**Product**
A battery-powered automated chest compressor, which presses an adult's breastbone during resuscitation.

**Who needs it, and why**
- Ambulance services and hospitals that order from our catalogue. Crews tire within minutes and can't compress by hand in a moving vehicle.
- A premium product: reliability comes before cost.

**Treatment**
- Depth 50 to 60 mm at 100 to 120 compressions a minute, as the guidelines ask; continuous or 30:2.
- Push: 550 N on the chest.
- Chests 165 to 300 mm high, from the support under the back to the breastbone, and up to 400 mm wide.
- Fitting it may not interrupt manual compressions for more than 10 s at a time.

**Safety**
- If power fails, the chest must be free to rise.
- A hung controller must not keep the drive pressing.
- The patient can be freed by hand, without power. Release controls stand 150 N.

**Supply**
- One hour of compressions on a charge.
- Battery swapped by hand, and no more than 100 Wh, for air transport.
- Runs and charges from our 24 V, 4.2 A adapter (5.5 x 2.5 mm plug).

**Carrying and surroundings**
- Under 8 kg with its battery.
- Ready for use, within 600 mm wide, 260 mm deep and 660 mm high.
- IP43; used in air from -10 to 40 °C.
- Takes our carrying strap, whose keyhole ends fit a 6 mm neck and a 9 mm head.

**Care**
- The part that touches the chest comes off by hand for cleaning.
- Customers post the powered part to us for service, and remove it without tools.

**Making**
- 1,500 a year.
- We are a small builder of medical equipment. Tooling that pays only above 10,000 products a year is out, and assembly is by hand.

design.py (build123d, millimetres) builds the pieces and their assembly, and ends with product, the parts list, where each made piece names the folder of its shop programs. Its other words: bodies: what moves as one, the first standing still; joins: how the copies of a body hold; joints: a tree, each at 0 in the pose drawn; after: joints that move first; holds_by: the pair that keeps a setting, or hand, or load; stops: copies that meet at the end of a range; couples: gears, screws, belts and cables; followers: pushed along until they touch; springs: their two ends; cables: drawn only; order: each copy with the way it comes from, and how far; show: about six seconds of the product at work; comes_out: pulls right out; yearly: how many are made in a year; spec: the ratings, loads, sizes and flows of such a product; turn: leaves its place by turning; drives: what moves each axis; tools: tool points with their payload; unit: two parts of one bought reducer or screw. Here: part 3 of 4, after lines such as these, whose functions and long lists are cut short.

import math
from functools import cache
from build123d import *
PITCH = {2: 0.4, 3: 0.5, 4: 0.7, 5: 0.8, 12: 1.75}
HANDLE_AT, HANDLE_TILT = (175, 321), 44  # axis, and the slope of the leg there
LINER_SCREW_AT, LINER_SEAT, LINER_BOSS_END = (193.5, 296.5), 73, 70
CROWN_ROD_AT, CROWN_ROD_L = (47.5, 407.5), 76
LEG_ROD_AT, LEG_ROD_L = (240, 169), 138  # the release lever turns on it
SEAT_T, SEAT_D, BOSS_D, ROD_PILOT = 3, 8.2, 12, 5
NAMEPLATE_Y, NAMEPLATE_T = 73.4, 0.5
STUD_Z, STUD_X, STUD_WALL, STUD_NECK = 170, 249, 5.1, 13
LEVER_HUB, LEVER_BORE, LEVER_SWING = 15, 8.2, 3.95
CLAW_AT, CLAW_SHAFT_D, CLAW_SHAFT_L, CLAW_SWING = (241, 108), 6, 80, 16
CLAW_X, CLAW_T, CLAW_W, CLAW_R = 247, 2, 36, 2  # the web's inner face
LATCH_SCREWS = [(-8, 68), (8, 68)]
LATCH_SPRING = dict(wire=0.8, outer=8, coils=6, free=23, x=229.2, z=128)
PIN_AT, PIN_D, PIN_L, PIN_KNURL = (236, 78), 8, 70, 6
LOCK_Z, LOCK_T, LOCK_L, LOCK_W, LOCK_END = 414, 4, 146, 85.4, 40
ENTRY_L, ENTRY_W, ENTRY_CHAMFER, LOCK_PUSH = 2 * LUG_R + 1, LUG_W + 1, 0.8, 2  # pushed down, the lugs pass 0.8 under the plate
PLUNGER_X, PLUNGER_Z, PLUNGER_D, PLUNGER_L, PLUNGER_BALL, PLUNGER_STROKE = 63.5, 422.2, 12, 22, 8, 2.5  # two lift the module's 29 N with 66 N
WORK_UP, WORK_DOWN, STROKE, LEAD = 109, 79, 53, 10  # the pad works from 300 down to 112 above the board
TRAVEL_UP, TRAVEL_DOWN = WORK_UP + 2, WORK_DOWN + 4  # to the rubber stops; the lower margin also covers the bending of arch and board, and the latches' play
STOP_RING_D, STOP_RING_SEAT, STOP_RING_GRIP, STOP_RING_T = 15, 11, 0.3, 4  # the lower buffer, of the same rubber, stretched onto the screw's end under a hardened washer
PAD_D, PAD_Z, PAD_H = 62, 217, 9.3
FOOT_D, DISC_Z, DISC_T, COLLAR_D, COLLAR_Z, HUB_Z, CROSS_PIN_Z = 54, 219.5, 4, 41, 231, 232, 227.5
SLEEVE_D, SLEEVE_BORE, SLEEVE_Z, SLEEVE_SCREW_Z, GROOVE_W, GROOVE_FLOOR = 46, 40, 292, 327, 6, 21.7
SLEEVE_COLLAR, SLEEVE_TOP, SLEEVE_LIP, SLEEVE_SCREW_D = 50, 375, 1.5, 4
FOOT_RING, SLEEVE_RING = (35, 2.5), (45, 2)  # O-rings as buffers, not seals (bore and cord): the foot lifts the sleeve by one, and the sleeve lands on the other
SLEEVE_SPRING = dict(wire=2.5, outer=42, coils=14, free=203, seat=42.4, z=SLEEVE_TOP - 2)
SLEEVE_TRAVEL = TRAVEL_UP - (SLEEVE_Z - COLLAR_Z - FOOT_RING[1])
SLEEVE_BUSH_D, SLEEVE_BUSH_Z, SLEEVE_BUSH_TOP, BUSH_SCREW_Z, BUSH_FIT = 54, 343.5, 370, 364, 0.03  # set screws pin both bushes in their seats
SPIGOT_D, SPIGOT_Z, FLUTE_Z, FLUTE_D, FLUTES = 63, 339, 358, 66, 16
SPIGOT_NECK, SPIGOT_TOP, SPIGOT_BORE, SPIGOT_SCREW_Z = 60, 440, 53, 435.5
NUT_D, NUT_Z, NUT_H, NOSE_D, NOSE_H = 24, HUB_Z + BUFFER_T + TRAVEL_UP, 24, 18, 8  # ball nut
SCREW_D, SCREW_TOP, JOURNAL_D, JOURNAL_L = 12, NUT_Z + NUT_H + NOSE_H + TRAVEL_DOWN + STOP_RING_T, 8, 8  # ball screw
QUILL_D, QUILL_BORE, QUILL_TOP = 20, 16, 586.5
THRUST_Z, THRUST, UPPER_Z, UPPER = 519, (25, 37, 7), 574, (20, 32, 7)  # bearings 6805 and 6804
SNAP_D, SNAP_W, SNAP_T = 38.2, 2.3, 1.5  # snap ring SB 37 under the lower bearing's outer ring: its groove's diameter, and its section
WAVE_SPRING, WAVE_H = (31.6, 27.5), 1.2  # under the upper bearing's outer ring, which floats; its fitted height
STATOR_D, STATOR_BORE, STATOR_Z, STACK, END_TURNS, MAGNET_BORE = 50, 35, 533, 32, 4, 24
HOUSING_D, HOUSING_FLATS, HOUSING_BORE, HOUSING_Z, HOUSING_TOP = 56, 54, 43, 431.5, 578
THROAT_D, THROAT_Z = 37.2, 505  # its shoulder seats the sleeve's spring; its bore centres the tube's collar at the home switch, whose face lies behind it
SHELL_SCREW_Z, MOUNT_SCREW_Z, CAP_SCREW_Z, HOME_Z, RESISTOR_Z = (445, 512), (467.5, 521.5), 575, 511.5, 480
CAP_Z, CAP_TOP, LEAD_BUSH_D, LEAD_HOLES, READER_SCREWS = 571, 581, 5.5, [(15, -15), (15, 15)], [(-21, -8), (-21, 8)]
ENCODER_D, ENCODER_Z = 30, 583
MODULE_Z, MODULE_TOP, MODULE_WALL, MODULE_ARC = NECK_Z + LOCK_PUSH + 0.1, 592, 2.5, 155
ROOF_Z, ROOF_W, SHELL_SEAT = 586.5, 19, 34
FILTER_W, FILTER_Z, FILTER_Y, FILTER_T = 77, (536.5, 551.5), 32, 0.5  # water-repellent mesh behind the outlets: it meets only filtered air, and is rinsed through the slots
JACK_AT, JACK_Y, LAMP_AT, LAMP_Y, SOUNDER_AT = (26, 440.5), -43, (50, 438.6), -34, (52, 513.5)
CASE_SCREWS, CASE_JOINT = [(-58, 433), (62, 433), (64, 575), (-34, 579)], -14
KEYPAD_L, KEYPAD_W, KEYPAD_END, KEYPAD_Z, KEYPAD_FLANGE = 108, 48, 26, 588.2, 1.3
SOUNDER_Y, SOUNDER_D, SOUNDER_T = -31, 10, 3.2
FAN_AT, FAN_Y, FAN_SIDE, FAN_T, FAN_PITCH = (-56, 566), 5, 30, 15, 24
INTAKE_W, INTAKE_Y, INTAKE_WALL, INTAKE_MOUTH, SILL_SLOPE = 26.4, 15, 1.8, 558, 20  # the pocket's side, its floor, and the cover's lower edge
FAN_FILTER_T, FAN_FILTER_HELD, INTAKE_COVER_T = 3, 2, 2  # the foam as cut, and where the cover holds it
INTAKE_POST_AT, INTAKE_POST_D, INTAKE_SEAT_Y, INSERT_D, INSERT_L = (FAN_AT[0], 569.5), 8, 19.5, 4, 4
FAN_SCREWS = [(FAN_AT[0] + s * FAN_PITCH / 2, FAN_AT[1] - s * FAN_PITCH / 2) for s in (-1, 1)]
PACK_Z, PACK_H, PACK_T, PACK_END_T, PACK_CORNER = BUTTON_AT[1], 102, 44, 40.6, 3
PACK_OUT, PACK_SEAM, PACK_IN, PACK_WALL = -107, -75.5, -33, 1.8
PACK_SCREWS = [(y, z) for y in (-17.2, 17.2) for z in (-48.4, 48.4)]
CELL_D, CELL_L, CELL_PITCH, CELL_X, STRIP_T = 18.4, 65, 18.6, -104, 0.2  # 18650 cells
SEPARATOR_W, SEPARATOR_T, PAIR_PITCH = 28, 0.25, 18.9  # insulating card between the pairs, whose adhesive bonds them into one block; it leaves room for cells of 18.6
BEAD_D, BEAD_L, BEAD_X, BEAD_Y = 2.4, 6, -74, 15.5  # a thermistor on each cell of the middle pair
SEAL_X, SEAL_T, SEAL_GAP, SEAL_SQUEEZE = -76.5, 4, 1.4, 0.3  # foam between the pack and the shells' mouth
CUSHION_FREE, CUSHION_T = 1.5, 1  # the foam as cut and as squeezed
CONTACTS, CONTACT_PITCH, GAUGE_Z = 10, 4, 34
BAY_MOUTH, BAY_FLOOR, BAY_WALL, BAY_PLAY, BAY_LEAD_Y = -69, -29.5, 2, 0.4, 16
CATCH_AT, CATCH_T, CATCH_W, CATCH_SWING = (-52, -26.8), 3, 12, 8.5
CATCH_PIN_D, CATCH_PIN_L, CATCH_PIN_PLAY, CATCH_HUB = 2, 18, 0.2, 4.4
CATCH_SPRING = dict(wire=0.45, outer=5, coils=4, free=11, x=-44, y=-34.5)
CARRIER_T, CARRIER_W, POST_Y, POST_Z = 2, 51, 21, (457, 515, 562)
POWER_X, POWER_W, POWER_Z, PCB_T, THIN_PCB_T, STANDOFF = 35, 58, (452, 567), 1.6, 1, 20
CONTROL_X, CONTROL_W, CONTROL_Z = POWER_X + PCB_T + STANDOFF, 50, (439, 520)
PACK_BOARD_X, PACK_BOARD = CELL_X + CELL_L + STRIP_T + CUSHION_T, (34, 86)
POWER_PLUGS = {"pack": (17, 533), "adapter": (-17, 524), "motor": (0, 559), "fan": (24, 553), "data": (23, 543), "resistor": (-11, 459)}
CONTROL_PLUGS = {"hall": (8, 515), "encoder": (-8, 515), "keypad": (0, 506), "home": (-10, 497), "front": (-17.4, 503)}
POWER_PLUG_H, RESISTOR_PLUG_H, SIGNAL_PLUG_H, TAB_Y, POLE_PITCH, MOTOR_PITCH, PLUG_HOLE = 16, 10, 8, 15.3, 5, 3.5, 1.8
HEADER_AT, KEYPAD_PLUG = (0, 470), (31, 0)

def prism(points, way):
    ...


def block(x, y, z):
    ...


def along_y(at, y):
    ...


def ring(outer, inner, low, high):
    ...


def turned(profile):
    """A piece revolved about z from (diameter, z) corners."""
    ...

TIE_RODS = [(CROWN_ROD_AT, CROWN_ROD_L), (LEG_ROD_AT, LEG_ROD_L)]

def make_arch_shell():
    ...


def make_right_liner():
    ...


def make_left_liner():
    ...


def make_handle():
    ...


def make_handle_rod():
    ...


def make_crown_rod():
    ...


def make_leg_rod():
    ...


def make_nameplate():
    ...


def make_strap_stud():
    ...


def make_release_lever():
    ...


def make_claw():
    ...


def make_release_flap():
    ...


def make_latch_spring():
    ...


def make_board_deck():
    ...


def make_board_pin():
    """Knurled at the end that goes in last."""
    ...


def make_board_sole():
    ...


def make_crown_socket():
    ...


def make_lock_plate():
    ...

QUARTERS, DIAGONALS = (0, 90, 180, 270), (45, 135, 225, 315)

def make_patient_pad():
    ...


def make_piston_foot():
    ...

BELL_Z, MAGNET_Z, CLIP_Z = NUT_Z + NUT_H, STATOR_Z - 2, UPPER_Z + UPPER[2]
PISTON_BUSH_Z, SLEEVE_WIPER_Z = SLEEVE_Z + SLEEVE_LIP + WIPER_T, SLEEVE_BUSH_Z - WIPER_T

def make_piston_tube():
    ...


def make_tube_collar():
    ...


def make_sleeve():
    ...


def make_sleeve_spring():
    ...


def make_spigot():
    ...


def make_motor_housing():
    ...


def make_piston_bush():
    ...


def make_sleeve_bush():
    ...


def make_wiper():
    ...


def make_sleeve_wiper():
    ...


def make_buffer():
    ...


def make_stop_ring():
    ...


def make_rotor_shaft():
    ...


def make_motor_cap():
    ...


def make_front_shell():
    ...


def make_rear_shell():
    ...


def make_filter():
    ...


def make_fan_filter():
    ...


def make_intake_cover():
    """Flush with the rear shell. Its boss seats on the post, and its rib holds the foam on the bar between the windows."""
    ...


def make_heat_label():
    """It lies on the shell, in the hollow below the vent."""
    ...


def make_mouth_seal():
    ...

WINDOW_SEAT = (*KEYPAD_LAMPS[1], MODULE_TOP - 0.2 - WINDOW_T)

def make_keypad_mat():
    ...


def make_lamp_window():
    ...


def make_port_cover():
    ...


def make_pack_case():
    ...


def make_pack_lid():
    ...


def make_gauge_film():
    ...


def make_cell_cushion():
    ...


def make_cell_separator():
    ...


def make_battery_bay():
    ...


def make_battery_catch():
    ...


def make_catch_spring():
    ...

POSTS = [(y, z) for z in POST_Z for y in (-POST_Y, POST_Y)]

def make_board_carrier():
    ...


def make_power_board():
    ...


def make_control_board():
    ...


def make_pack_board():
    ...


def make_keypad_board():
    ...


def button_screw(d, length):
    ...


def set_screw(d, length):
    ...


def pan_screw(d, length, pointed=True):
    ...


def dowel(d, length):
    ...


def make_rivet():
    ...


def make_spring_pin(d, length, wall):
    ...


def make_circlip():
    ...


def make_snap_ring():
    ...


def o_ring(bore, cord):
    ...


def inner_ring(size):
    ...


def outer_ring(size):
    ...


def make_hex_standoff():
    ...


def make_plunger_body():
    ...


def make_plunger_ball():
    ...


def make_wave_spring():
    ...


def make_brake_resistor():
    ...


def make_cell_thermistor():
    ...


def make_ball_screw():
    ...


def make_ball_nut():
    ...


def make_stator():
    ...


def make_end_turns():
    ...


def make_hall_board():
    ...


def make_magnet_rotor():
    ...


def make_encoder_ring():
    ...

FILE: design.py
def make_encoder_reader():
    with BuildPart() as reader:
        add(block((-26, -ENCODER_D / 2 - 0.5), (-11.5, 11.5), (CAP_TOP, QUILL_TOP)))
        fillet(reader.edges().filter_by(Axis.Z), 1.5)
        add(ring(UPPER[1] + 2, 0, CAP_TOP, ENCODER_Z - 0.3), mode=Mode.SUBTRACT)
        with Locations([(x, y, QUILL_TOP) for x, y in READER_SCREWS]):
            CounterBoreHole(1.1, 2.2, 2.5)
    return reader.part


def make_lead_bush():
    return turned([(4.5, CAP_Z - CAP_TOP), (LEAD_BUSH_D - 0.1, CAP_Z - CAP_TOP), (LEAD_BUSH_D - 0.1, 0), (7.5, 0), (7.5, 0.8), (4.5, 0.8)])


def make_home_switch():
    return turned([(0, 0), (4.4, 0), (5, 0.3), (5, 13), (4, 13), (3, 15), (0, 15)])


def make_fan_frame():
    with BuildPart() as frame:
        with BuildSketch():
            RectangleRounded(FAN_SIDE, FAN_SIDE, 2.5)
            Circle(13.8, mode=Mode.SUBTRACT)
            with GridLocations(FAN_PITCH, FAN_PITCH, 2, 2):
                Circle(1.6, mode=Mode.SUBTRACT)
        extrude(amount=FAN_T)
        with BuildSketch():
            Circle(8)
            with PolarLocations(10.7, 3):
                Rectangle(7.4, 3.4)
        extrude(amount=1.8)
    return frame.part


def make_fan_rotor():
    with BuildPart() as rotor:
        add(ring(16, 0, 2, FAN_T - 0.5))
        blade = prism([(7, -3, 2.6), (7, -2.1, 2.6), (7, 3, FAN_T - 1), (7, 2.1, FAN_T - 1)], (5.9, 0, 0))
        add([blade.rotate(Axis.Z, 360 / 7 * k) for k in range(7)])
    return rotor.part


def make_jack():
    with BuildPart() as jack:
        add(ring(12, 0, -14, 0) & block((-7, 7), (-5.5, 5.5), (-15, 0)))
        add(turned([(0, 0), (16, 0), (16, 1.5), (15, 2), (0, 2)]))
        add(ring(6.3, 2.45, -8, 2) + ring(3, 0, 1, 2), mode=Mode.SUBTRACT)
        add([block((-1.1, 1.1), (y - 0.2, y + 0.2), (-18.5, -14)) for y in (-4, 0, 4)])
    return jack.part


def hex_nut(d, flats, height):
    with BuildPart() as nut:
        with BuildSketch():
            RegularPolygon(flats / 2, 6, major_radius=False)
            Circle(d / 2, mode=Mode.SUBTRACT)
        extrude(amount=height)
    return nut.part


def make_jack_nut():
    return hex_nut(12, 14, -4.3)


def make_switch_nut():
    return hex_nut(5, 8, 2.5)


def make_sounder():
    with BuildPart() as sounder:
        add(ring(SOUNDER_D, 0, 0, SOUNDER_T))
        add(ring(2, 0, 0, 1), mode=Mode.SUBTRACT)
    return sounder.part


def make_lamp():
    with BuildPart() as lamp:
        add([ring(3.8, 0, 0, 1), ring(3, 0, 1, 5.16), block((-1.5, 1.5), (-0.25, 0.25), (-4, 0))])
        fillet(lamp.edges().group_by(Axis.Z)[-1], 1.35)
    return lamp.part


def make_cell():
    return turned([(0, 0), (CELL_D - 0.8, 0), (CELL_D, 0.5), (CELL_D, CELL_L - 1.7), (CELL_D - 0.8, CELL_L - 1.2), (6.6, CELL_L - 1.2), (6.6, CELL_L), (0, CELL_L)])


def cell_strip(half):
    with BuildPart() as strip:
        add([block((-13, 13), (-half, half), (0, STRIP_T)), block((13 - STRIP_T, 13), (-3, 3), (0, STRIP_T + CUSHION_T)), block((13, TAB_Y + 1.2), (-3, 3), (CUSHION_T, STRIP_T + CUSHION_T))])
    return strip.part


def contact_row(base, top):
    with BuildPart() as row:
        add(block((-4, 4), (-CONTACTS * CONTACT_PITCH / 2 - 1, CONTACTS * CONTACT_PITCH / 2 + 1), (base, top - 0.3)))
        with Locations((0, 0, top - 0.15)):
            with GridLocations(1, CONTACT_PITCH, 1, CONTACTS):
                Box(6, 2.4, 0.3)
    return row.part


def make_pack_contacts():
    return contact_row(0, PACK_IN - 0.3 - PACK_BOARD_X - THIN_PCB_T)


def make_bay_contacts():
    with BuildPart() as contacts:
        with BuildSketch():
            RectangleRounded(9, MOUNT_SCREW_Z[1] - MOUNT_SCREW_Z[0] + 9, 2)
            with Locations((-10, 0)):
                Rectangle(20, 20)
            with Locations([(0, z - PACK_Z) for z in MOUNT_SCREW_Z]):
                Circle(1.65, mode=Mode.SUBTRACT)
        extrude(amount=1.5)
        add([contact_row(1, BAY_FLOOR - PACK_IN + 0.3), block((-BAY_LEAD_Y - 3, 3 - BAY_LEAD_Y), (-8, 8), (-3.3, 1))])
    return contacts.part


def plug(width, thick, height):
    """A keyed plug in its socket, standing on a board."""
    with BuildPart() as pair:
        add([block((-width / 2, width / 2), (-thick / 2, thick / 2), (0, 0.7 * height)), block((0.5 - width / 2, width / 2 - 0.5), (0.5 - thick / 2, thick / 2 - 0.5), (0, height))])
        add(block((-1, 1), (0, thick / 2), (0, height)))
    return pair.part


def signal_plug(ways):
    return plug(2 * ways + 1.9, 4.5, SIGNAL_PLUG_H)


def make_board_header():
    with BuildPart() as header:
        add([block((-12.7, 12.7), (-2.5, 2.5), z) for z in ((0, 2.5), (STANDOFF - 8.5, STANDOFF))])
        with Locations((0, 0, STANDOFF / 2)):
            with GridLocations(2.54, 2.54, 10, 2):
                Box(0.64, 0.64, STANDOFF - 2)
    return header.part


# ---------------------------------------------------------------- places
def at(point, way=(0, 0, 1), across=None):
    return Plane(point, x_dir=across, z_dir=way).location


def round_axis(r, z, angles):
    return [Rot(0, 0, a) * at((r, 0, z), (1, 0, 0)) for a in angles]


def on_board(x, spot=(0, 0)):
    return at((x, *spot), (1, 0, 0), (0, 1, 0))


SIDES = [Location(), Rot(0, 0, 180)]  # right or front, then left or rear
FACES = [(0, -1, 0), (0, 1, 0)]
ARCH_SCREWS = [at((s * x, f[1] * (length / 2 + SEAT_T), z), f) for f in FACES for (x, z), length in TIE_RODS for s in (1, -1)]
LINER_SCREWS = [at((s * LINER_SCREW_AT[0], f[1] * LINER_SEAT, LINER_SCREW_AT[1]), f) for f in FACES for s in (1, -1)]
CELLS = [(y, PACK_Z + (k - 2) * PAIR_PITCH, k % 2) for k in range(5) for y in (-CELL_PITCH / 2, CELL_PITCH / 2)]
TAPS = [(-1, -34.5), (1, -1.5 * PAIR_PITCH), (-1, -0.5 * PAIR_PITCH), (1, 0.5 * PAIR_PITCH), (-1, 1.5 * PAIR_PITCH), (1, 34.5)]  # side and height of each strip's tab, from minus to plus
STRIPS = [at((CELL_X if s > 0 else CELL_X + CELL_L, 0, PACK_Z + z), (-s, 0, 0), (0, s, 0)) for s, z in TAPS]
BEADS = [(s * BEAD_Y, -s * math.sqrt(((CELL_D + BEAD_D) / 2) ** 2 - (BEAD_Y - CELL_PITCH / 2) ** 2)) for s in (-1, 1)]  # y, and z from the pack's middle
BEAD_PADS, BEAD_PAD_PITCH = [(s * TAB_Y, -s * PAIR_PITCH / 2) for s in (-1, 1)], 2
FAN_PLACE, JACK_PLACE = at(along_y(FAN_AT, FAN_Y), FACES[0], (1, 0, 0)), at(along_y(JACK_AT, JACK_Y), FACES[0], (1, 0, 0))
POWER_TOP, CONTROL_TOP, FLAT = POWER_X + PCB_T, CONTROL_X + PCB_T, HOUSING_FLATS / 2
FLANKS = [Location(), Pos(0, 0, 2 * PACK_Z) * Rot(180, 0, 0)]  # the pack's front and rear


if __name__ == "__main__":
    shell, right_liner, left_liner, handle, handle_rod = make_arch_shell(), make_right_liner(), make_left_liner(), make_handle(), make_handle_rod()
    crown_rod, leg_rod, nameplate, stud = make_crown_rod(), make_leg_rod(), make_nameplate(), make_strap_stud()
    lever, claw, flap, latch_spring, rivet = make_release_lever(), make_claw(), make_release_flap(), make_latch_spring(), make_rivet()
    claw_shaft, board_pin, plunger, ball = dowel(CLAW_SHAFT_D, CLAW_SHAFT_L), make_board_pin(), make_plunger_body(), make_plunger_ball()
    arch_screw, liner_screw, flap_screw, case_screw, fan_screw, pack_screw = button_screw(4, 12), pan_screw(3.5, 16), pan_screw(2.9, 9.5), pan_screw(2.9, 13), pan_screw(2.9, 22), pan_screw(2.2, 9.5)
    spigot_screw, long_m3, short_m3, reader_screw, sleeve_screw, bush_screw = button_screw(4, 8), button_screw(3, 8), button_screw(3, 6), pan_screw(2, 6, False), set_screw(SLEEVE_SCREW_D, 4), set_screw(5, 8)
    shell_screw, lead_bush, vent_filter, heat_label = button_screw(3, 12), make_lead_bush(), make_filter(), make_heat_label()
    catch_pin, separator, bead = make_spring_pin(CATCH_PIN_D, CATCH_PIN_L, 0.2), make_cell_separator(), make_cell_thermistor()
    coils, catch, catch_spring, cell, cushion = make_end_turns(), make_battery_catch(), make_catch_spring(), make_cell(), make_cell_cushion()
    bridge_strip, end_strip, clinch, standoff = cell_strip(13), cell_strip(5), ring(4.2, 3, 0, POWER_X - FLAT), make_hex_standoff()
    power_plug, plug_3, plug_6 = plug(10.2, 5.2, POWER_PLUG_H), signal_plug(3), signal_plug(6)
    assembly = Compound(children=[
        Location() * make_board_deck(),  # Board deck-1
        Location() * make_board_sole(),  # Board sole-1
        *[at((s * PIN_AT[0], 0, PIN_AT[1]), FACES[0]) * board_pin for s in (1, -1)],  # Board pin
        *[side * shell for side in SIDES],  # Arch shell
        *[side * right_liner for side in SIDES],  # Right liner
        *[side * left_liner for side in SIDES],  # Left liner
        *[side * handle for side in SIDES],  # Handle
        *[side * at(along_y(HANDLE_AT, 0), FACES[0]) * handle_rod for side in SIDES],  # Handle rod
        *[side * at(along_y(CROWN_ROD_AT, 0), FACES[0]) * crown_rod for side in SIDES],  # Crown rod
        *[side * at(along_y(LEG_ROD_AT, 0), FACES[0]) * leg_rod for side in SIDES],  # Leg rod

        *[place * arch_screw for place in ARCH_SCREWS],  # Arch screw
        *[place * liner_screw for place in LINER_SCREWS],  # Liner screw
        *[side * at((0, -NAMEPLATE_Y, 0), FACES[0], (1, 0, 0)) * nameplate for side in SIDES],  # Nameplate
        *[side * at((STUD_X, 0, STUD_Z), (1, 0, 0)) * stud for side in SIDES],  # Strap stud
        *[side * lever for side in SIDES],  # Release lever
        *[side * claw for side in SIDES],  # Claw
        *[side * at(along_y(CLAW_AT, CLAW_SHAFT_L / 2), FACES[0]) * claw_shaft for side in SIDES],  # Claw shaft
        *[side * flap for side in SIDES],  # Release flap
        *[side * at((CLAW_X, y, z), (-1, 0, 0)) * flap_screw for side in SIDES for y, z in LATCH_SCREWS],  # Flap screw
        *[side * at((CLAW_X, 0, LATCH_SPRING["z"]), (-1, 0, 0)) * rivet for side in SIDES],  # Spring rivet
        *[side * at((LATCH_SPRING["x"], 0, LATCH_SPRING["z"]), (1, 0, 0)) * latch_spring for side in SIDES],  # Latch spring
        Location() * make_crown_socket(),  # Crown socket-1
        Pos(0, 0, LOCK_Z) * make_lock_plate(),  # Lock plate-1
        *[side * Pos(PLUNGER_X, 0, PLUNGER_Z) * plunger for side in SIDES],  # Plunger body
        *[side * Pos(PLUNGER_X, 0, MODULE_Z) * ball for side in SIDES],  # Plunger ball
        Location() * make_patient_pad(),  # Patient pad-1
        Location() * make_piston_foot(),  # Piston foot-1
        Location() * make_piston_tube(),  # Piston tube-1
        Location() * make_tube_collar(),  # Tube collar-1
        at((0, -17.5, CROSS_PIN_Z), FACES[0], (1, 0, 0)) * make_spring_pin(4, 35, 0.8),  # Cross pin-1
        Pos(0, 0, HUB_Z) * make_buffer(),  # Buffer-1
        Pos(0, 0, COLLAR_Z + FOOT_RING[1] / 2) * o_ring(*FOOT_RING),  # Foot ring-1
        Location() * make_ball_screw(),  # Ball screw-1
        Location() * make_ball_nut(),  # Ball nut-1
        Pos(0, 0, SCREW_TOP - STOP_RING_T) * make_stop_ring(),  # Stop ring-1
        Pos(0, 0, SCREW_TOP) * ring(15, 5.3, 0, 1),  # Stop washer-1
        Pos(0, 0, SCREW_TOP + 1) * button_screw(5, 10),  # Stop screw-1
        Location() * make_sleeve(),  # Sleeve-1
        Pos(0, 0, SLEEVE_Z + SLEEVE_LIP) * make_wiper(),  # Wiper-1
        Location() * make_piston_bush(),  # Piston bush-1
        *[place * sleeve_screw for place in round_axis(SLEEVE_D / 2 - 0.2, SLEEVE_SCREW_Z, QUARTERS)],  # Sleeve screw
        Pos(0, 0, SLEEVE_BUSH_TOP + SLEEVE_RING[1] / 2) * o_ring(*SLEEVE_RING),  # Sleeve ring-1
        Pos(0, 0, SLEEVE_SPRING["z"]) * make_sleeve_spring(),  # Sleeve spring-1
        Location() * make_spigot(),  # Spigot-1
        Pos(0, 0, SLEEVE_WIPER_Z) * make_sleeve_wiper(),  # Sleeve wiper-1
        Location() * make_sleeve_bush(),  # Sleeve bush-1
        *[place * bush_screw for place in round_axis(FLUTE_D / 2 - 0.6, BUSH_SCREW_Z, (90, 270))],  # Bush screw
        *[place * spigot_screw for place in round_axis(SPIGOT_NECK / 2, SPIGOT_SCREW_Z, QUARTERS)],  # Spigot screw
        Location() * make_motor_housing(),  # Motor housing-1
        Location() * make_rotor_shaft(),  # Rotor shaft-1
        at((NOSE_D / 2 + 3, 0, BELL_Z + NOSE_H / 2), (1, 0, 0)) * set_screw(3, 3),  # Nut screw-1
        Pos(0, 0, THRUST_Z) * inner_ring(THRUST),  # Thrust bearing inner-1
        Pos(0, 0, THRUST_Z) * outer_ring(THRUST),  # Thrust bearing outer-1
        Pos(0, 0, THRUST_Z - SNAP_T) * make_snap_ring(),  # Snap ring-1
        Pos(0, 0, UPPER_Z) * inner_ring(UPPER),  # Upper bearing inner-1
        Pos(0, 0, UPPER_Z) * outer_ring(UPPER),  # Upper bearing outer-1
        Pos(0, 0, UPPER_Z - WAVE_H) * make_wave_spring(),  # Wave spring-1
        Pos(0, 0, STATOR_Z) * make_stator(),  # Stator-1
        *[place * coils for place in (at((0, 0, STATOR_Z), (0, 0, -1)), Pos(0, 0, STATOR_Z + STACK))],  # End turns
        Pos(0, 0, STATOR_Z + STACK + END_TURNS) * make_hall_board(),  # Hall board-1
        Pos(0, 0, MAGNET_Z) * make_magnet_rotor(),  # Magnet rotor-1
        Location() * make_motor_cap(),  # Motor cap-1
        *[place * short_m3 for place in round_axis(FLAT, CAP_SCREW_Z, QUARTERS)],  # Cap screw
        *[Pos(x, y, CAP_TOP) * lead_bush for x, y in LEAD_HOLES],  # Lead bush
        Pos(0, 0, CLIP_Z) * make_circlip(),  # Circlip-1
        Location() * make_encoder_ring(),  # Encoder ring-1
        Location() * make_encoder_reader(),  # Encoder reader-1
        *[Pos(x, y, QUILL_TOP - 2.5) * reader_screw for x, y in READER_SCREWS],  # Reader screw
        round_axis(THROAT_D / 2 + 0.1, HOME_Z, [315])[0] * make_home_switch(),  # Home switch-1
        round_axis(HOUSING_D / 2, HOME_Z, [315])[0] * make_switch_nut(),  # Switch nut-1
        at((0, -FLAT, RESISTOR_Z), FACES[0], (1, 0, 0)) * make_brake_resistor(),  # Brake resistor-1
        at((0, -FLAT - 3, RESISTOR_Z), FACES[0]) * long_m3,  # Resistor screw-1
        on_board(FLAT) * make_board_carrier(),  # Board carrier-1
        *[on_board(FLAT + CARRIER_T, (0, z)) * short_m3 for z in MOUNT_SCREW_Z],  # Carrier screw
        *[on_board(FLAT, post) * clinch for post in POSTS],  # Clinch standoff
        on_board(POWER_X) * make_power_board(),  # Power board-1
        *[on_board(POWER_TOP, post) * standoff for post in POSTS[:4]],  # Hexagon standoff
        on_board(CONTROL_X) * make_control_board(),  # Control board-1
        *[on_board(CONTROL_TOP if post in POSTS[:4] else POWER_TOP, post) * short_m3 for post in POSTS],  # Board screw
        on_board(POWER_TOP, HEADER_AT) * make_board_header(),  # Board header-1
        on_board(POWER_TOP, POWER_PLUGS["pack"]) * power_plug,  # Power plug-1
        on_board(POWER_TOP, POWER_PLUGS["adapter"]) * power_plug,  # Adapter plug-1
        on_board(POWER_TOP, POWER_PLUGS["motor"]) * plug(12.2, 5.2, POWER_PLUG_H),  # Motor plug-1
        on_board(POWER_TOP, POWER_PLUGS["resistor"]) * plug(7.4, 5.8, RESISTOR_PLUG_H),  # Resistor plug-1
        on_board(POWER_TOP, POWER_PLUGS["fan"]) * signal_plug(2),  # Two-way plug-1
        on_board(CONTROL_TOP, CONTROL_PLUGS["front"]) * signal_plug(4),  # Four-way plug-1
        *[place * plug_3 for place in (on_board(POWER_TOP, POWER_PLUGS["data"]), on_board(CONTROL_TOP, CONTROL_PLUGS["home"]))],  # Three-way plug
        *[on_board(CONTROL_TOP, CONTROL_PLUGS[name]) * plug_6 for name in ("hall", "encoder")],  # Six-way plug
        on_board(CONTROL_TOP, CONTROL_PLUGS["keypad"]) * signal_plug(10),  # Ten-way plug-1
        Location() * make_battery_bay(),  # Battery bay-1
        at((BAY_FLOOR, 0, PACK_Z), (-1, 0, 0), (0, -1, 0)) * make_bay_contacts(),  # Bay contacts-1
        *[at((BAY_FLOOR - 1.5, 0, z), (-1, 0, 0)) * long_m3 for z in MOUNT_SCREW_Z],  # Bay screw
        *[place * catch for place in FLANKS],  # Battery catch
        *[Pos(CATCH_AT[0], s * CATCH_AT[1], PACK_Z + CATCH_PIN_L / 2) * catch_pin for s in (1, -1)],  # Catch pin
        *[place * at((CATCH_SPRING["x"], CATCH_SPRING["y"], PACK_Z), FACES[1]) * catch_spring for place in FLANKS],  # Catch spring
        Location() * make_front_shell(),  # Front shell-1
        Location() * make_rear_shell(),  # Rear shell-1
        *[place * shell_screw for z in SHELL_SCREW_Z for place in round_axis(SHELL_SEAT, z, (270, 90))],  # Shell screw
        *[at(along_y(spot, CASE_JOINT + 2.5), FACES[1]) * case_screw for spot in CASE_SCREWS],  # Case screw
        *[side * at((0, -FILTER_Y, sum(FILTER_Z) / 2), FACES[1], (1, 0, 0)) * vent_filter for side in SIDES],  # Filter
        *[side * heat_label for side in SIDES],  # Heat label
        on_board(SEAL_X, (0, PACK_Z)) * make_mouth_seal(),  # Mouth seal-1
        at(along_y(INTAKE_POST_AT, INTAKE_Y + FAN_FILTER_T), FACES[0], (1, 0, 0)) * make_fan_filter(),  # Fan filter-1
        Location() * make_intake_cover(),  # Intake cover-1
        at(along_y(INTAKE_POST_AT, INTAKE_Y + FAN_FILTER_HELD), FACES[1]) * ring(INSERT_D, 3, -INSERT_L, 0),  # Intake insert-1
        at(along_y(INTAKE_POST_AT, INTAKE_SEAT_Y), FACES[1]) * long_m3,  # Intake screw-1
        FAN_PLACE * make_fan_frame(),  # Fan frame-1
        FAN_PLACE * make_fan_rotor(),  # Fan rotor-1
        *[at(along_y(spot, FAN_Y - FAN_T), FACES[0]) * fan_screw for spot in FAN_SCREWS],  # Fan screw
        JACK_PLACE * make_jack(),  # Jack-1
        JACK_PLACE * Pos(0, 0, -MODULE_WALL) * make_jack_nut(),  # Jack nut-1
        at(along_y(LAMP_AT, LAMP_Y + 1), FACES[0]) * make_lamp(),  # Charge lamp-1
        at(along_y(SOUNDER_AT, SOUNDER_Y), FACES[1]) * make_sounder(),  # Sounder-1
        Location() * make_port_cover(),  # Port cover-1
        Pos(0, 0, KEYPAD_Z) * make_keypad_board(),  # Keypad board-1
        Location() * make_keypad_mat(),  # Keypad mat-1
        Pos(WINDOW_SEAT) * make_lamp_window(),  # Lamp window-1
        at((*KEYPAD_PLUG, KEYPAD_Z), (0, 0, -1), (0, 1, 0)) * plug(12, 5, 3),  # Keypad plug-1
        Location() * make_pack_case(),  # Pack case-1
        Location() * make_pack_lid(),  # Pack lid-1
        *[on_board(PACK_SEAM + 3, (y, PACK_Z + z)) * pack_screw for y, z in PACK_SCREWS],  # Pack screw
        *[at((CELL_X + (0 if up else CELL_L), y, z), (1 if up else -1, 0, 0)) * cell for y, z, up in CELLS],  # Cell
        *[Pos(CELL_X + CELL_L / 2, 0, PACK_Z + (k - 1.5) * PAIR_PITCH - SEPARATOR_T / 2) * separator for k in range(4)],  # Cell separator
        *[on_board(BEAD_X, (y, PACK_Z + z)) * bead for y, z in BEADS],  # Cell thermistor
        *[place * bridge_strip for place in STRIPS[1:5:2] + STRIPS[2:5:2]],  # Bridge strip
        *[place * end_strip for place in (STRIPS[5], STRIPS[0])],  # End strip
        *[on_board(x, (0, PACK_Z)) * cushion for x in (CELL_X - STRIP_T - CUSHION_FREE, PACK_BOARD_X - CUSHION_T)],  # Cell cushion
        on_board(PACK_BOARD_X, (0, PACK_Z)) * make_pack_board(),  # Pack board-1
        on_board(PACK_BOARD_X + THIN_PCB_T, (0, PACK_Z)) * make_pack_contacts(),  # Pack contacts-1
        on_board(PACK_IN - NAMEPLATE_T, (0, PACK_Z + GAUGE_Z)) * make_gauge_film(),  # Gauge film-1
    ])


# ---------------------------------------------------------------- product
def made(name, material, finish, **more):
    return {name: {"folder": name.lower().replace(" ", "_"), "material": material, "finish": finish, **more}}


def bought(name, what, finish=None, material=None, grams=None, **more):
    return {name: {"bought": what, **{k: v for k, v in (("finish", finish), ("material", material), ("grams", grams)) if v}, **more}}


def thread(male, d, start, end, pitch=None):
    return {"male": male, "d": d, "pitch": pitch or PITCH[d], "from": list(start), "to": list(end)}


def copies(name, count):
    return [f"{name}-{k + 1}" for k in range(count)]


def one(*names):
    return [f"{name}-1" for name in names]


def put(names, way=None, travel=30, **more):
    return {"put": [names] if isinstance(names, str) else names, **({"from": list(way), "travel": travel} if way else {}), **more}


def outward(names, angles, travel=15):
    return [put(name, (round(math.cos(math.radians(a)), 4), round(math.sin(math.radians(a)), 4), 0), travel) for name, a in zip(names, angles)]


def lead(d, colour, *points, body="module"):
    return {"d": d, "finish": f"{colour} rubber", "through": [[body, list(p[:3]), list(p[3:])] for p in points]}


def into(plugs, name, aside=0):
    """The end of a lead, in the back of its plug."""
    y, z = plugs[name]
    height = POWER_PLUG_H if name in ("pack", "adapter", "motor") else RESISTOR_PLUG_H if name == "resistor" else SIGNAL_PLUG_H
    return ((POWER_TOP if plugs is POWER_PLUGS else CONTROL_TOP) + height, y + aside, z, -1, 0, 0)


UP, DOWN, RIGHT, LEFT, FRONT, BACK = (0, 0, 1), (0, 0, -1), (1, 0, 0), (-1, 0, 0), *FACES
NYLON, CASE, ALLOY, STAINLESS = "PA6-GF30", "PC-ABS V0", "aluminium 6061-T6", "stainless steel 304"
POLYESTER = "PBT-GF30"  # arch and board: it keeps its stiffness and its size in damp air
YELLOW, GREY, BLACK, ANODISED = "#fdbb1c plastic", "#7d7f85 plastic", "#26262a plastic", "black anodised"
MOTOR = "frameless torque motor 50 x 32, bore 24, 18 V winding, 1.0 N m at 20 A, 2.7 N m peak, Hall sensors and thermistor"
BALL_SCREW = f"ball screw and end-cap nut 12 x 10, two starts, thread {SCREW_TOP - STOP_RING_T - HUB_Z} long, threaded nose M18 x 1, 4 kN"
ENCODER, FAN = "magnetic encoder ring and reader 30, bore 20, 4096 steps, 5 V supply, 3.3 V outputs", "axial fan 30 x 30 x 15, 12 V, 10 m3/h, 70 Pa"
PLUNGER, JACK = "ball plunger M12 x 22, slot, steel, acetal ball, 30 to 55 N", "sealed DC power jack 5.5 x 2.5, flange 16, M12 x 1, 24 V 5 A"
BALL_OUT = round(MODULE_Z - PLUNGER_Z, 1)  # under the locked module
LEGS = [("right", 1, 1), ("left", 2, -1)]  # name, copy, side
BUTTONS = [("front", 1, -1), ("rear", 2, 1)]
POWER_BOARD_PLUGS = one("Power plug", "Adapter plug", "Motor plug", "Resistor plug", "Two-way plug", "Three-way plug", "Board header")
CONTROL_BOARD_PLUGS = ["Three-way plug-2", *copies("Six-way plug", 2), "Ten-way plug-1", "Four-way plug-1"]
STRIP_CELLS = {"Bridge strip-1": range(1, 5), "Bridge strip-2": range(5, 9), "End strip-1": (9, 10), "End strip-2": (1, 2), "Bridge strip-3": range(3, 7), "Bridge strip-4": range(7, 11)}
LOCKED = {**dict(zip(copies("Arch screw", 8), [f"{rod}-{n}" for rod in ("Crown rod", "Leg rod") for n in (1, 2)] * 2)), "Stop screw-1": "Ball screw-1", "Nut screw-1": "Rotor shaft-1",
          **{c: part for name, n, part in (("Sleeve screw", 4, "Sleeve-1"), ("Bush screw", 2, "Spigot-1"), ("Spigot screw", 4, "Motor housing-1"), ("Cap screw", 4, "Motor cap-1"),
                                          ("Plunger body", 2, "Lock plate-1"))
             for c in copies(name, n)}}
STATOR = ["Stator-1", *copies("End turns", 2), "Hall board-1"]


def latch_steps(name, n, s):
    inward = (-s, 0, 0)
    return [{"group": f"{name} latch", "steps": [
        put(f"Claw-{n}"), put(f"Spring rivet-{n}", inward, 10), put(f"Release flap-{n}", (s, 0, 0)), put([f"Flap screw-{2 * n - 1}", f"Flap screw-{2 * n}"], inward),
        put(f"Claw shaft-{n}", BACK, 70), put(f"Release lever-{n}", inward), put(f"Latch spring-{n}", inward)]},
        put(f"@{name} latch", path=[[0, 0, -1], [s * 50, 0, 0]])]


product = {
    "name": "Automated chest compressor",
    "yearly": 1500,
    "pieces": {
        **made("Board deck", POLYESTER, GREY), **made("Board sole", POLYESTER, GREY), **made("Board pin", "stainless steel 303", "stainless steel"), **made("Arch shell", POLYESTER, YELLOW),
        **made("Right liner", POLYESTER, BLACK), **made("Left liner", POLYESTER, BLACK), **made("Handle", "rubber EPDM", "#303034 rubber"),
        **made("Handle rod", STAINLESS, "stainless steel"), **made("Crown rod", "stainless steel 303", "stainless steel"), **made("Leg rod", "stainless steel 303, cold-drawn", "stainless steel"),  # yield at least 400 MPa, for 150 N on the paddle
        **made("Nameplate", "PC", BLACK), **made("Strap stud", "stainless steel 303", "stainless steel"),
        **made("Release lever", NYLON, GREY), **made("Claw", STAINLESS, "stainless steel"), **made("Release flap", NYLON, BLACK), **made("Latch spring", STAINLESS, "stainless steel"),
        **made("Crown socket", POLYESTER, BLACK), **made("Lock plate", STAINLESS, "stainless steel"),
        **made("Patient pad", "silicone", "#c4c5c8 rubber"), **made("Piston foot", NYLON, BLACK), **made("Piston tube", ALLOY, ANODISED), **made("Buffer", "rubber NBR", "black rubber"),
        **made("Tube collar", "steel C45", "blackened steel"), **made("Sleeve", ALLOY, ANODISED), **made("Wiper", "felt", "dark grey felt"), **made("Piston bush", "acetal (POM)", BLACK), **made("Spigot", ALLOY, ANODISED),
        **made("Stop ring", "rubber NBR", "black rubber"), **made("Sleeve spring", STAINLESS, "stainless steel"), **made("Sleeve wiper", "felt", "dark grey felt"),
        **made("Sleeve bush", "acetal (POM)", BLACK), **made("Motor housing", ALLOY, "aluminium"), **made("Rotor shaft", "steel C45", "blackened steel"), **made("Motor cap", ALLOY, "aluminium"),
        **made("Board carrier", "aluminium 5052-H32", "aluminium"), **made("Power board", "FR4", "green"), **made("Control board", "FR4", "green"),
        **made("Keypad board", "FR4", "green"), **made("Pack board", "FR4", "green"),
        **made("Battery bay", CASE, BLACK), **made("Battery catch", NYLON, BLACK), **made("Catch spring", STAINLESS, "stainless steel"),
        **made("Front shell", CASE, YELLOW), **made("Rear shell", CASE, YELLOW), **made("Intake cover", CASE, YELLOW),
        **made("Filter", "fabric", "black fabric"), **made("Fan filter", "foam", "black foam"), **made("Mouth seal", "foam", "black foam"),
        **made("Port cover", "silicone", "#fdbb1c rubber"), **made("Keypad mat", "silicone", "#303034 rubber"), **made("Lamp window", "silicone", "clear"),
        **made("Pack case", CASE, "#303034 plastic"), **made("Pack lid", CASE, "#303034 plastic"), **made("Cell cushion", "foam", "black foam"), **made("Gauge film", "PC", "white plastic"),
        **made("Cell separator", "card", "grey card"), **made("Heat label", "PC", "white plastic"),
        **bought("Claw shaft", f"ISO2338 {CLAW_SHAFT_D}x{CLAW_SHAFT_L}", "stainless steel"),
        **bought("Arch screw", "ISO7380 M4x12", "stainless steel"), **bought("Liner screw", "TAPPING 3.5x16", "stainless steel"), **bought("Flap screw", "TAPPING 2.9x9.5", "stainless steel"),
        **bought("Spring rivet", "RIVET 3x2"), **bought("Stop screw", "ISO7380 M5x10"),
        **bought("Foot ring", "ORING {}x{}".format(*FOOT_RING)), **bought("Sleeve ring", "ORING {}x{}".format(*SLEEVE_RING)),
        **bought("Intake insert", f"INSERT M3x{INSERT_L}"), **bought("Intake screw", "ISO7380 M3x8", "stainless steel"),
        **bought("Sleeve screw", f"ISO4026 M{SLEEVE_SCREW_D}x4", "stainless steel"), **bought("Bush screw", "ISO4026 M5x8", "stainless steel"), **bought("Nut screw", "ISO4026 M3x3"),
        **bought("Spigot screw", "ISO7380 M4x8"), **bought("Cap screw", "ISO7380 M3x6"), **bought("Carrier screw", "ISO7380 M3x6"), **bought("Board screw", "ISO7380 M3x6"),
        **bought("Bay screw", "ISO7380 M3x8"), **bought("Resistor screw", "ISO7380 M3x8"),
        **bought("Shell screw", "ISO7380 M3x12", "stainless steel"), **bought("Reader screw", "ISO7045 M2x6"), **bought("Switch nut", "ISO4035 M5x0.5"),
        **bought("Case screw", "TAPPING 2.9x13", "stainless steel"), **bought("Fan screw", "TAPPING 2.9x22"), **bought("Pack screw", "TAPPING 2.2x9.5", "stainless steel"),
        **bought("Clinch standoff", "STANDOFF M3x8"), **bought("Cell", "lithium-ion cell 18650, 3.7 V 2.65 Ah, 20 A, steel can", "steel", "steel DC01", 46), **bought("Charge lamp", "LED 3", "green plastic"),
        **bought("Thrust bearing inner", "BEARING 6805"), **bought("Thrust bearing outer", "BEARING 6805"),
        **bought("Upper bearing inner", "BEARING 6804"), **bought("Upper bearing outer", "BEARING 6804"),
        **bought("Plunger body", PLUNGER, "blackened steel", "mild steel", 14.8, threads=[thread(True, PLUNGER_D, (0, 0, -PLUNGER_L), (0, 0, 0))]),
        **bought("Plunger ball", PLUNGER, "white plastic", "acetal (POM)", 0.4),
        **bought("Wave spring", "bearing preload wave spring 31.6 x 27.5, free height 2.4, 60 N at 1.2", "blackened steel", "spring steel", 0.6),
        **bought("Brake resistor", "power resistor TO-220, insulated, 3.3 ohm, 35 W", "black plastic", "epoxy on ceramic", 1.5),
        **bought("Cell thermistor", "NTC bead thermistor 10 k, 2.4 x 6, with insulated leads", "black plastic", "epoxy", 0.1),
        **bought("Cross pin", "slotted spring pin ISO 8752 4 x 35, heavy duty, 11.24 kN", "blackened steel", "spring steel", 2.1),
        **bought("Catch pin", f"slotted spring pin ISO 13337 {CATCH_PIN_D} x {CATCH_PIN_L}, light duty, stainless", "stainless steel", STAINLESS, 0.15),
        **bought("Stop washer", "large or penny washer ISO7093 M5, 15 x 1, 300 HV, zinc steel", "zinc steel", "hardened steel", 1.2),
        **bought("Circlip", "shaft circlip DIN 471 20 x 1.2, groove 19 x 1.3", "blackened steel", "spring steel", 1.3),
        **bought("Snap ring", f"bore snap ring SB 37 without lugs, {SNAP_W} x {SNAP_T}, groove {SNAP_D} x 1.6", "blackened steel", "spring steel", 2.9),
        **bought("Hexagon standoff", "brass board spacer M3 x 20, hexagonal, with stud", "brass", "brass", 4.5,
                 threads=[thread(True, 3, (0, 0, 0), (0, 0, -6)), thread(False, 3, (0, 0, STANDOFF), (0, 0, STANDOFF - 6))]),
        **bought("Ball screw", BALL_SCREW, "steel", "hardened steel", 193, threads=[thread(False, 5, (0, 0, SCREW_TOP), (0, 0, SCREW_TOP - 12))]),
        **bought("Ball nut", BALL_SCREW, "steel", "hardened steel", 68, threads=[thread(True, NOSE_D, (0, 0, BELL_Z), (0, 0, BELL_Z + NOSE_H), 1)]),
        **bought("Stator", MOTOR, "steel", "laminated silicon steel", 215), **bought("End turns", MOTOR, "copper", "copper, potted", 15),
        **bought("Hall board", MOTOR, "green", "glass-epoxy board", 2), **bought("Magnet rotor", MOTOR, "nickel", "steel ring with neodymium magnets", 115),
        **bought("Encoder ring", ENCODER, "blackened steel", "mild steel", 10), **bought("Encoder reader", ENCODER, "black plastic", "potted plastic", 3),
        **bought("Lead bush", "nylon cable bush 5.5 x 4.5 x 10, with collar", "white plastic", "nylon", 0.1),
        **bought("Home switch", "inductive proximity switch M5 x 0.5 x 15, flush, 1.5 mm, NPN, 12 V, -25 to 100 C", "nickel", "brass", 3, threads=[thread(True, 5, (0, 0, 0), (0, 0, 13), 0.5)]),
        **bought("Sounder", "sealed piezo sounder 10 x 3.2, 4 kHz, 80 dB, 3 V, with leads", "black plastic", "pbt", 0.5),
        **bought("Fan frame", FAN, "black plastic", "pbt, glass-filled", 7.5), **bought("Fan rotor", FAN, "dark grey plastic", "pbt, glass-filled", 5),
        **bought("Jack", JACK, "black plastic", "pa6, glass-filled", 2.8, threads=[thread(True, 12, (0, 0, -14), (0, 0, 0), 1)]),
        **bought("Jack nut", "panel nut M12 x 1", "nickel", "brass", 2.1, threads=[thread(False, 12, (0, 0, -4.3), (0, 0, 0), 1)]),
        **bought("Power plug", "XT30 plug and male board socket, 2-way, 30 A peak", "yellow plastic", "nylon, gold-plated brass", 2),
        **bought("Adapter plug", "XT30 plug and female board socket, 2-way, 30 A peak", "yellow plastic", "nylon, gold-plated brass", 2),  # so that the two can't be swapped
        **bought("Resistor plug", "JST XH plug and board socket, 2-way, 3 A", "white plastic", "nylon, tinned brass", 0.5),
        **bought("Motor plug", "MR30 plug and board socket, 3-way, 30 A peak", "yellow plastic", "nylon, gold-plated brass", 3),
        **{k: v for name, n in (("Two", 2), ("Three", 3), ("Four", 4), ("Six", 6), ("Ten", 10))
           for k, v in bought(f"{name}-way plug", f"JST PH plug and board socket, {n}-way, 2 A", "white plastic", "nylon, tinned brass", round(0.15 * n, 2)).items()},
        **bought("Keypad plug", "JST SH plug and board socket, 10-way, side entry, 1 A", "white plastic", "nylon, tinned brass", 0.3),
        **bought("Board header", "stacking pin header and socket, 2 x 10, 2.54 pitch, 20 high", "black plastic", "nylon, gold-plated brass", 3),
        **bought("Bay contacts", "battery connector, 10 spring contacts, 4 pitch, 10 A a contact", "black plastic", "nylon, gold-plated bronze", 6),
        **bought("Pack contacts", "battery connector, 10 flat contacts, 4 pitch, 10 A a contact", "gold", "nylon, gold-plated brass", 3),
        **bought("Bridge strip", "nickel-plated steel strip for 2 x 2 cells 18650, 0.2 thick, with solder tab", "steel", "steel DC01", 1.1, flexible=True),
        **bought("End strip", "nickel-plated steel strip for 2 cells 18650, 0.2 thick, with solder tab", "steel", "steel DC01", 0.45, flexible=True),
    },
    "bodies": {
        "backboard": ["Board deck-1", "Board sole-1", *copies("Board pin", 2)],
        "arch": [*[c for name in ("Arch shell", "Right liner", "Left liner", "Handle", "Handle rod", "Crown rod", "Leg rod", "Nameplate", "Strap stud", "Claw shaft", "Latch spring", "Plunger body")
                   for c in copies(name, 2)], *copies("Arch screw", 8), *copies("Liner screw", 4), *one("Crown socket", "Lock plate")],
        **{f"{name} lever": [f"Release lever-{n}"] for name, n, s in LEGS},
        **{f"{name} claw": [f"Claw-{n}", f"Release flap-{n}", f"Spring rivet-{n}", f"Flap screw-{2 * n - 1}", f"Flap screw-{2 * n}"] for name, n, s in LEGS},
        **{f"{name} ball": [f"Plunger ball-{n}"] for name, n, s in LEGS},
        "module": [*one("Spigot", "Sleeve bush", "Sleeve wiper", "Sleeve spring", "Snap ring", "Intake cover", "Intake insert", "Intake screw",
                        "Motor housing", "Thrust bearing outer", "Upper bearing outer", "Wave spring", "Motor cap", "Encoder reader", "Home switch", "Switch nut", "Board carrier", "Power board",
                        "Control board", "Battery bay", "Bay contacts", "Front shell", "Rear shell", "Fan frame", "Jack", "Jack nut", "Charge lamp", "Sounder", "Fan filter", "Mouth seal", "Port cover", "Keypad board", "Keypad mat",
                        "Lamp window", "Keypad plug", "Brake resistor", "Resistor screw"), *STATOR, *POWER_BOARD_PLUGS, *CONTROL_BOARD_PLUGS,
                   *[c for name, n in (("Bush screw", 2), ("Spigot screw", 4), ("Cap screw", 4), ("Reader screw", 2), ("Lead bush", 2), ("Carrier screw", 2), ("Clinch standoff", 6), ("Hexagon standoff", 4),
                                       ("Board screw", 6), ("Bay screw", 2), ("Catch pin", 2), ("Catch spring", 2), ("Filter", 2), ("Heat label", 2), ("Shell screw", 4), ("Case screw", 4), ("Fan screw", 2)) for c in copies(name, n)]],
        "rotor": one("Rotor shaft", "Ball nut", "Nut screw", "Thrust bearing inner", "Upper bearing inner", "Magnet rotor", "Circlip", "Encoder ring"),
        "piston": one("Patient pad", "Piston foot", "Piston tube", "Tube collar", "Cross pin", "Buffer", "Foot ring", "Ball screw", "Stop ring", "Stop washer", "Stop screw"),
        "sleeve": [*one("Sleeve", "Wiper", "Piston bush", "Sleeve ring"), *copies("Sleeve screw", 4)],
        "fan": ["Fan rotor-1"],
        **{f"{name} catch": [f"Battery catch-{n}"] for name, n, s in BUTTONS},
        "battery": [*one("Pack case", "Pack lid", "Pack board", "Pack contacts", "Gauge film"), *copies("Pack screw", 4), *copies("Cell", 10), *STRIP_CELLS, *copies("Cell cushion", 2),
                    *copies("Cell separator", 4), *copies("Cell thermistor", 2)],
    },
    "joins": [
        ["Board sole-1", "Board deck-1", "weld"],  # vibration-welded along rim and ribs, so that no fluid gets in
        *[[f"Board pin-{n}", "Board deck-1", "press"] for n in (1, 2)],  # knurled
        *[[f"Nameplate-{n}", f"Arch shell-{n}", "glue"] for n in (1, 2)],
        ["Patient pad-1", "Piston foot-1", "snap"], *[["Cross pin-1", other, "press"] for other in one("Piston tube", "Piston foot", "Ball screw")],
        ["Thrust bearing inner-1", "Rotor shaft-1", "press"], ["Upper bearing inner-1", "Rotor shaft-1", "press"],
        ["Thrust bearing outer-1", "Motor housing-1", "glue"],  # retaining compound, against creep
        ["Snap ring-1", "Motor housing-1", "snap"], ["Sleeve wiper-1", "Spigot-1", "glue"], ["Intake insert-1", "Rear shell-1", "press"],  # the insert is knurled, and set hot
        *[[c, "Battery bay-1", "press"] for c in copies("Catch pin", 2)],
        *[[screw, part, "glue"] for screw, part in LOCKED.items()],  # medium thread locker, which a key undoes; the other machine screws have it too
        ["Tube collar-1", "Piston tube-1", "glue"], ["Buffer-1", "Piston foot-1", "glue"], ["Stator-1", "Motor housing-1", "glue"], ["Magnet rotor-1", "Rotor shaft-1", "glue"], ["Encoder ring-1", "Rotor shaft-1", "glue"], ["Circlip-1", "Rotor shaft-1", "snap"],
        *[[c, "Board carrier-1", "press"] for c in copies("Clinch standoff", 6)],  # self-clinching
        *[[c, "Motor cap-1", "glue"] for c in copies("Lead bush", 2)],  # potted in with their leads, which relieves the winding
        # Each plug and its socket, and the header and its socket, are one piece here; only the sockets are soldered, and the plugs and the control board pull off
        *[[c, "Power board-1", "solder"] for c in POWER_BOARD_PLUGS], *[[c, "Control board-1", "solder"] for c in (*CONTROL_BOARD_PLUGS, "Board header-1")],
        ["Keypad mat-1", "Lamp window-1", "overmould"],
        ["Keypad plug-1", "Keypad board-1", "solder"], ["Charge lamp-1", "Front shell-1", "glue"], ["Filter-1", "Front shell-1", "glue"], ["Sounder-1", "Front shell-1", "glue"],
        ["Heat label-1", "Front shell-1", "glue"], ["Heat label-2", "Rear shell-1", "glue"],
        *[[c, "Rear shell-1", "glue"] for c in ("Filter-2", "Mouth seal-1")],  # the front shell only presses on the seal, and lifts off it
        *[[f"Cell separator-{k + 1}", f"Cell-{2 * k + n}", "glue"] for k in range(4) for n in range(1, 5)], *[[f"Cell thermistor-{n}", f"Cell-{n + 4}", "glue"] for n in (1, 2)],
        *[[strip, f"Cell-{n}", "weld"] for strip, cells in STRIP_CELLS.items() for n in cells],  # spot-welded: five pairs in series
        *[[c, "Pack board-1", "solder"] for c in ("Pack contacts-1", "End strip-2", "Bridge strip-3", "Bridge strip-4")], ["Gauge film-1", "Pack lid-1", "glue"],
        ["Cell cushion-1", "Pack case-1", "glue"], ["Cell cushion-2", "Pack board-1", "glue"], ["Wiper-1", "Sleeve-1", "glue"], *[[f"Handle-{n}", f"Handle rod-{n}", "overmould"] for n in (1, 2)],
    ],

    "joints": [
        {"name": "arch", "type": "slide", "on": "backboard", "moves": "arch", "at": [0, 0, PIN_AT[1]], "axis": list(UP), "range": [0, 45], "comes_out": True,
         "after": {f"{name} lever": LEVER_SWING for name, n, s in LEGS}, "holds_by": "hand"},  # down, the claws catch it under the pins; lifted, it is in the hand
        *[{"name": f"{name} lever", "type": "hinge", "on": "arch", "moves": f"{name} lever", "at": [s * LEG_ROD_AT[0], 0, LEG_ROD_AT[1]], "axis": [0, -s, 0], "range": [0, LEVER_SWING],
           "holds_by": "hand"} for name, n, s in LEGS],
        *[{"name": f"{name} claw", "type": "hinge", "on": "arch", "moves": f"{name} claw", "at": [s * CLAW_AT[0], 0, CLAW_AT[1]], "axis": [0, -s, 0], "range": [0, CLAW_SWING]}
          for name, n, s in LEGS],
        *[{"name": f"{name} ball", "type": "slide", "on": "arch", "moves": f"{name} ball", "at": [s * PLUNGER_X, 0, PLUNGER_Z], "axis": list(DOWN),
           "range": [BALL_OUT - PLUNGER_STROKE, BALL_OUT]} for name, n, s in LEGS],
        {"name": "module lock", "type": "turn-slide", "on": "arch", "moves": "module", "at": [0, 0, LOCK_Z], "axis": list(UP), "range": {"turn": [0, 90], "slide": [-LOCK_PUSH, 230]}, "comes_out": True,
         "after": {"module lock.slide": -LOCK_PUSH, "module lock.turn": 90}, "holds_by": ["Spigot-1", "Lock plate-1"]},  # it turns only when pushed down, with 77 N
        {"name": "piston", "type": "slide", "on": "module", "moves": "piston", "at": [0, 0, SLEEVE_Z], "axis": list(DOWN), "range": [-TRAVEL_UP, TRAVEL_DOWN]},
        {"name": "sleeve", "type": "slide", "on": "module", "moves": "sleeve", "at": [0, 0, SLEEVE_BUSH_Z], "axis": list(UP), "range": [0, SLEEVE_TRAVEL]},
        {"name": "rotor", "type": "hinge", "on": "module", "moves": "rotor", "at": [0, 0, THRUST_Z], "axis": list(UP)},
        {"name": "fan", "type": "hinge", "on": "module", "moves": "fan", "at": list(along_y(FAN_AT, FAN_Y)), "axis": list(FRONT)},
        *[{"name": f"{name} catch", "type": "hinge", "on": "module", "moves": f"{name} catch", "at": [CATCH_AT[0], -s * CATCH_AT[1], PACK_Z], "axis": [0, 0, s], "range": [0, CATCH_SWING]}
          for name, n, s in BUTTONS],
        {"name": "battery", "type": "slide", "on": "module", "moves": "battery", "at": [PACK_IN, 0, PACK_Z], "axis": list(LEFT), "range": [0, 50], "comes_out": True,
         "after": {f"{name} catch": CATCH_SWING for name, n, s in BUTTONS}},
    ],
    "stops": [
        {"joint": "arch", "at": 0, "between": ["Arch shell-1", "Board deck-1"]},
        *[{"joint": f"{name} lever", "at": LEVER_SWING, "between": [f"Release lever-{n}", f"Claw shaft-{n}"]} for name, n, s in LEGS],
        *[{"joint": f"{name} claw", "at": CLAW_SWING, "between": [f"Release flap-{n}", "Arch shell-1"]} for name, n, s in LEGS],
        *[{"joint": "module lock.turn", "at": angle, "between": ["Spigot-1", "Crown socket-1"]} for angle in (0, 90)],
        {"joint": "module lock.slide", "at": -LOCK_PUSH, "between": ["Front shell-1", "Arch shell-1"]},
        {"joint": "piston", "at": -TRAVEL_UP, "between": ["Buffer-1", "Ball nut-1"]}, {"joint": "piston", "at": TRAVEL_DOWN, "between": ["Stop ring-1", "Ball nut-1"]},
        {"joint": "sleeve", "at": 0, "between": ["Sleeve ring-1", "Sleeve bush-1"]},
        *[{"joint": f"{name} catch", "at": CATCH_SWING, "between": [f"Battery catch-{n}", f"{name.title()} shell-1"]} for name, n, s in BUTTONS],
        {"joint": "battery", "at": 0, "between": ["Pack contacts-1", "Bay contacts-1"]},
    ],
    "couples": [{"follows": "rotor", "drive": "piston", "ratio": 360 / LEAD, "between": ["Ball nut-1", "Ball screw-1"], "unit": True}],
    "followers": [
        {"joint": "sleeve", "between": ["Sleeve-1", "Foot ring-1"], "toward": -1},
        *[{"joint": f"{name} claw", "between": [f"Claw-{n}", f"Release lever-{n}"], "toward": -1} for name, n, s in LEGS],
        *[{"joint": f"{name} ball", "between": [f"Plunger ball-{n}", shell], "toward": -1} for (name, n, s), shell in zip(LEGS, one("Front shell", "Rear shell"))],
    ],
    "springs": [
        {"copy": "Sleeve spring-1", "from": ["sleeve", [0, 0, SLEEVE_SPRING["z"]]], "to": ["module", [0, 0, THROAT_Z]]},
        *[{"copy": f"Latch spring-{n}", "from": ["arch", [s * LATCH_SPRING["x"], 0, LATCH_SPRING["z"]]], "to": [f"{name} claw", [s * CLAW_X, 0, LATCH_SPRING["z"]]]} for name, n, s in LEGS],
        *[{"copy": f"Catch spring-{n}", "from": ["module", [CATCH_SPRING["x"], -s * CATCH_SPRING["y"], PACK_Z]],
           "to": [f"{name} catch", [CATCH_SPRING["x"], s * (CATCH_T / 2 - CATCH_AT[1]), PACK_Z]]} for name, n, s in BUTTONS],
    ],
    # 0.05 N m an ampere on a 10 mm lead at 90%: 565 N at 20 A, and 850 N at the bridge's limit of 30 A. The chest takes 550 N, and speeding up the rotor 250 N at most.
    "drives": [{"joint": "piston", "by": ["Stator-1", "Magnet rotor-1"], "rated": 565, "peak": 850, "speed": 500, "brake": False}],
    "tools": [{"on": "Patient pad-1", "at": [0, 0, PAD_Z], "payload_kg": 56}],
    # Rails: the pack gives 18.5 V, 5.3 Ah, 20 A peak and up to 5 A mean (3.2 A at rated work). The jack gives 24 V, 4.2 A, to a converter that feeds the motor's rail with up to 21 V:
    # 2.6 A at rest and 5.1 A while the drive is enabled, whatever the pack's charge and temperature, so that it carries the mean and the pack only the peaks. Outside 0 to 45 C a
    # transistor between rail and pack blocks charging alone. The power board makes 12 V, 0.5 A (gate drivers, comparators, fan, home switch); the control board
    # 5 V, 0.1 A (Hall sensors, encoder) and 3.3 V, 0.1 A (controller, keypad).
    # Motor: the power board's three-phase bridge, 12 A rms and 30 A peak, by three phase leads; above 23 V a chopper puts what it gives back into the brake resistor. Fan and resistor:
    # the power board, a twin lead each. Hall sensors with the winding's thermistor, encoder and home switch: the control board, a lead each; sounder and charge lamp share one plug
    # there, with loops long enough to plug it with the front shell 50 mm off. Keys: the control board, by the ribbon.
    # Stop: the pause and power keys have the controller bring the pad back to its start, within 0.6 s, and hold it there. The pause key held for 1 s, a current over 31.5 A and a
    # watchdog each clear a latch that cuts the gate drivers whatever the controller does; power-up, and pressing a run, up or down key, set it.
    # Pack: two heavy leads and a data lead from the bay's contacts; inside it, the outer strips' and the thermistors' leads to its protection board, which has a second
    # over-voltage protector. There is no holding brake: the motor holds the pad.
    "cables": [
        *[lead(2, colour, (-26.2, BAY_LEAD_Y + 1.5, PACK_Z + dz, 0.6, 0.8, 0), (0, 30.5, PACK_Z + dz, *RIGHT), (30, 31.5, PACK_Z + dz + 6, 1, 0, 0.6), (52, 29.5, 528 + dz, 1, -0.2, 0.4),
               (60, 22 + dy, 532 + dz / 2, *FRONT), into(POWER_PLUGS, "pack", dy)) for colour, dz, dy in (("red", 0, 2.5), ("black", -5, -2.5))],
        lead(1.4, "grey", (-26.2, BAY_LEAD_Y + 1.5, PACK_Z + 5, 0.6, 0.8, 0), (0, 30.5, PACK_Z + 5, *RIGHT), (28, 31.5, 512, 1, 0, 1), (46, 31, 534, 0.5, -0.2, 1),
             (50, 25, 541, 0, -0.7, 0.7), into(POWER_PLUGS, "data")),
        *[lead(1.6, colour, (JACK_AT[0], JACK_Y + 18.5, JACK_AT[1] + dz, *BACK), (36, -18, 443 + dz, *RIGHT), (49 + dy, -26.5, 462, *UP), (49 + dy, -26, 505, *UP), (49 + dy, -26, 519, *UP),
               (58, -24 + dy / 2, 530, 1, 0.5, 0.3), (60.5, -19 + dy, 528, 0, 0.6, -0.8), into(POWER_PLUGS, "adapter", dy)) for colour, dz, dy in (("red", 0, 2.5), ("black", -4, -2.5))],
        *[lead(1.8, colour, (LEAD_HOLES[1][0] + dx, LEAD_HOLES[1][1] + dy, STATOR_Z + STACK + END_TURNS, *UP), (LEAD_HOLES[1][0] + dx, LEAD_HOLES[1][1] + dy, CAP_TOP, *UP),
               (23, 14 + 2.2 * k, CAP_TOP + 5.8, *RIGHT), (44, 9 + 2.2 * k, 583, 1, -0.3, -0.5), (59, 3.5 * k + 1, 566, *DOWN), into(POWER_PLUGS, "motor", MOTOR_PITCH * k))
          for colour, k, dx, dy in (("blue", -1, -0.6, -1), ("yellow", 0, 1.2, 0), ("green", 1, -0.6, 1))],
        lead(1.6, "grey", (*LEAD_HOLES[0], STATOR_Z + STACK + END_TURNS + 1.2, *UP), (*LEAD_HOLES[0], CAP_TOP, *UP), (22, -14, CAP_TOP + 5.5, *RIGHT), (48, -12, 574, 0.6, 0, -1), (64, 0, 542, 0.3, 0.3, -1),
             (71.5, 8, 520.5, *DOWN), into(CONTROL_PLUGS, "hall")),
        lead(1.6, "black", (-21, -11.5, CAP_TOP + 3, *FRONT), (-8, -24, CAP_TOP + 3, *RIGHT), (30, -23, 581, 1, 0, -0.3), (60, -16, 548, 0.4, 0.2, -1), (71.5, -8, 520.5, *DOWN), into(CONTROL_PLUGS, "encoder")),
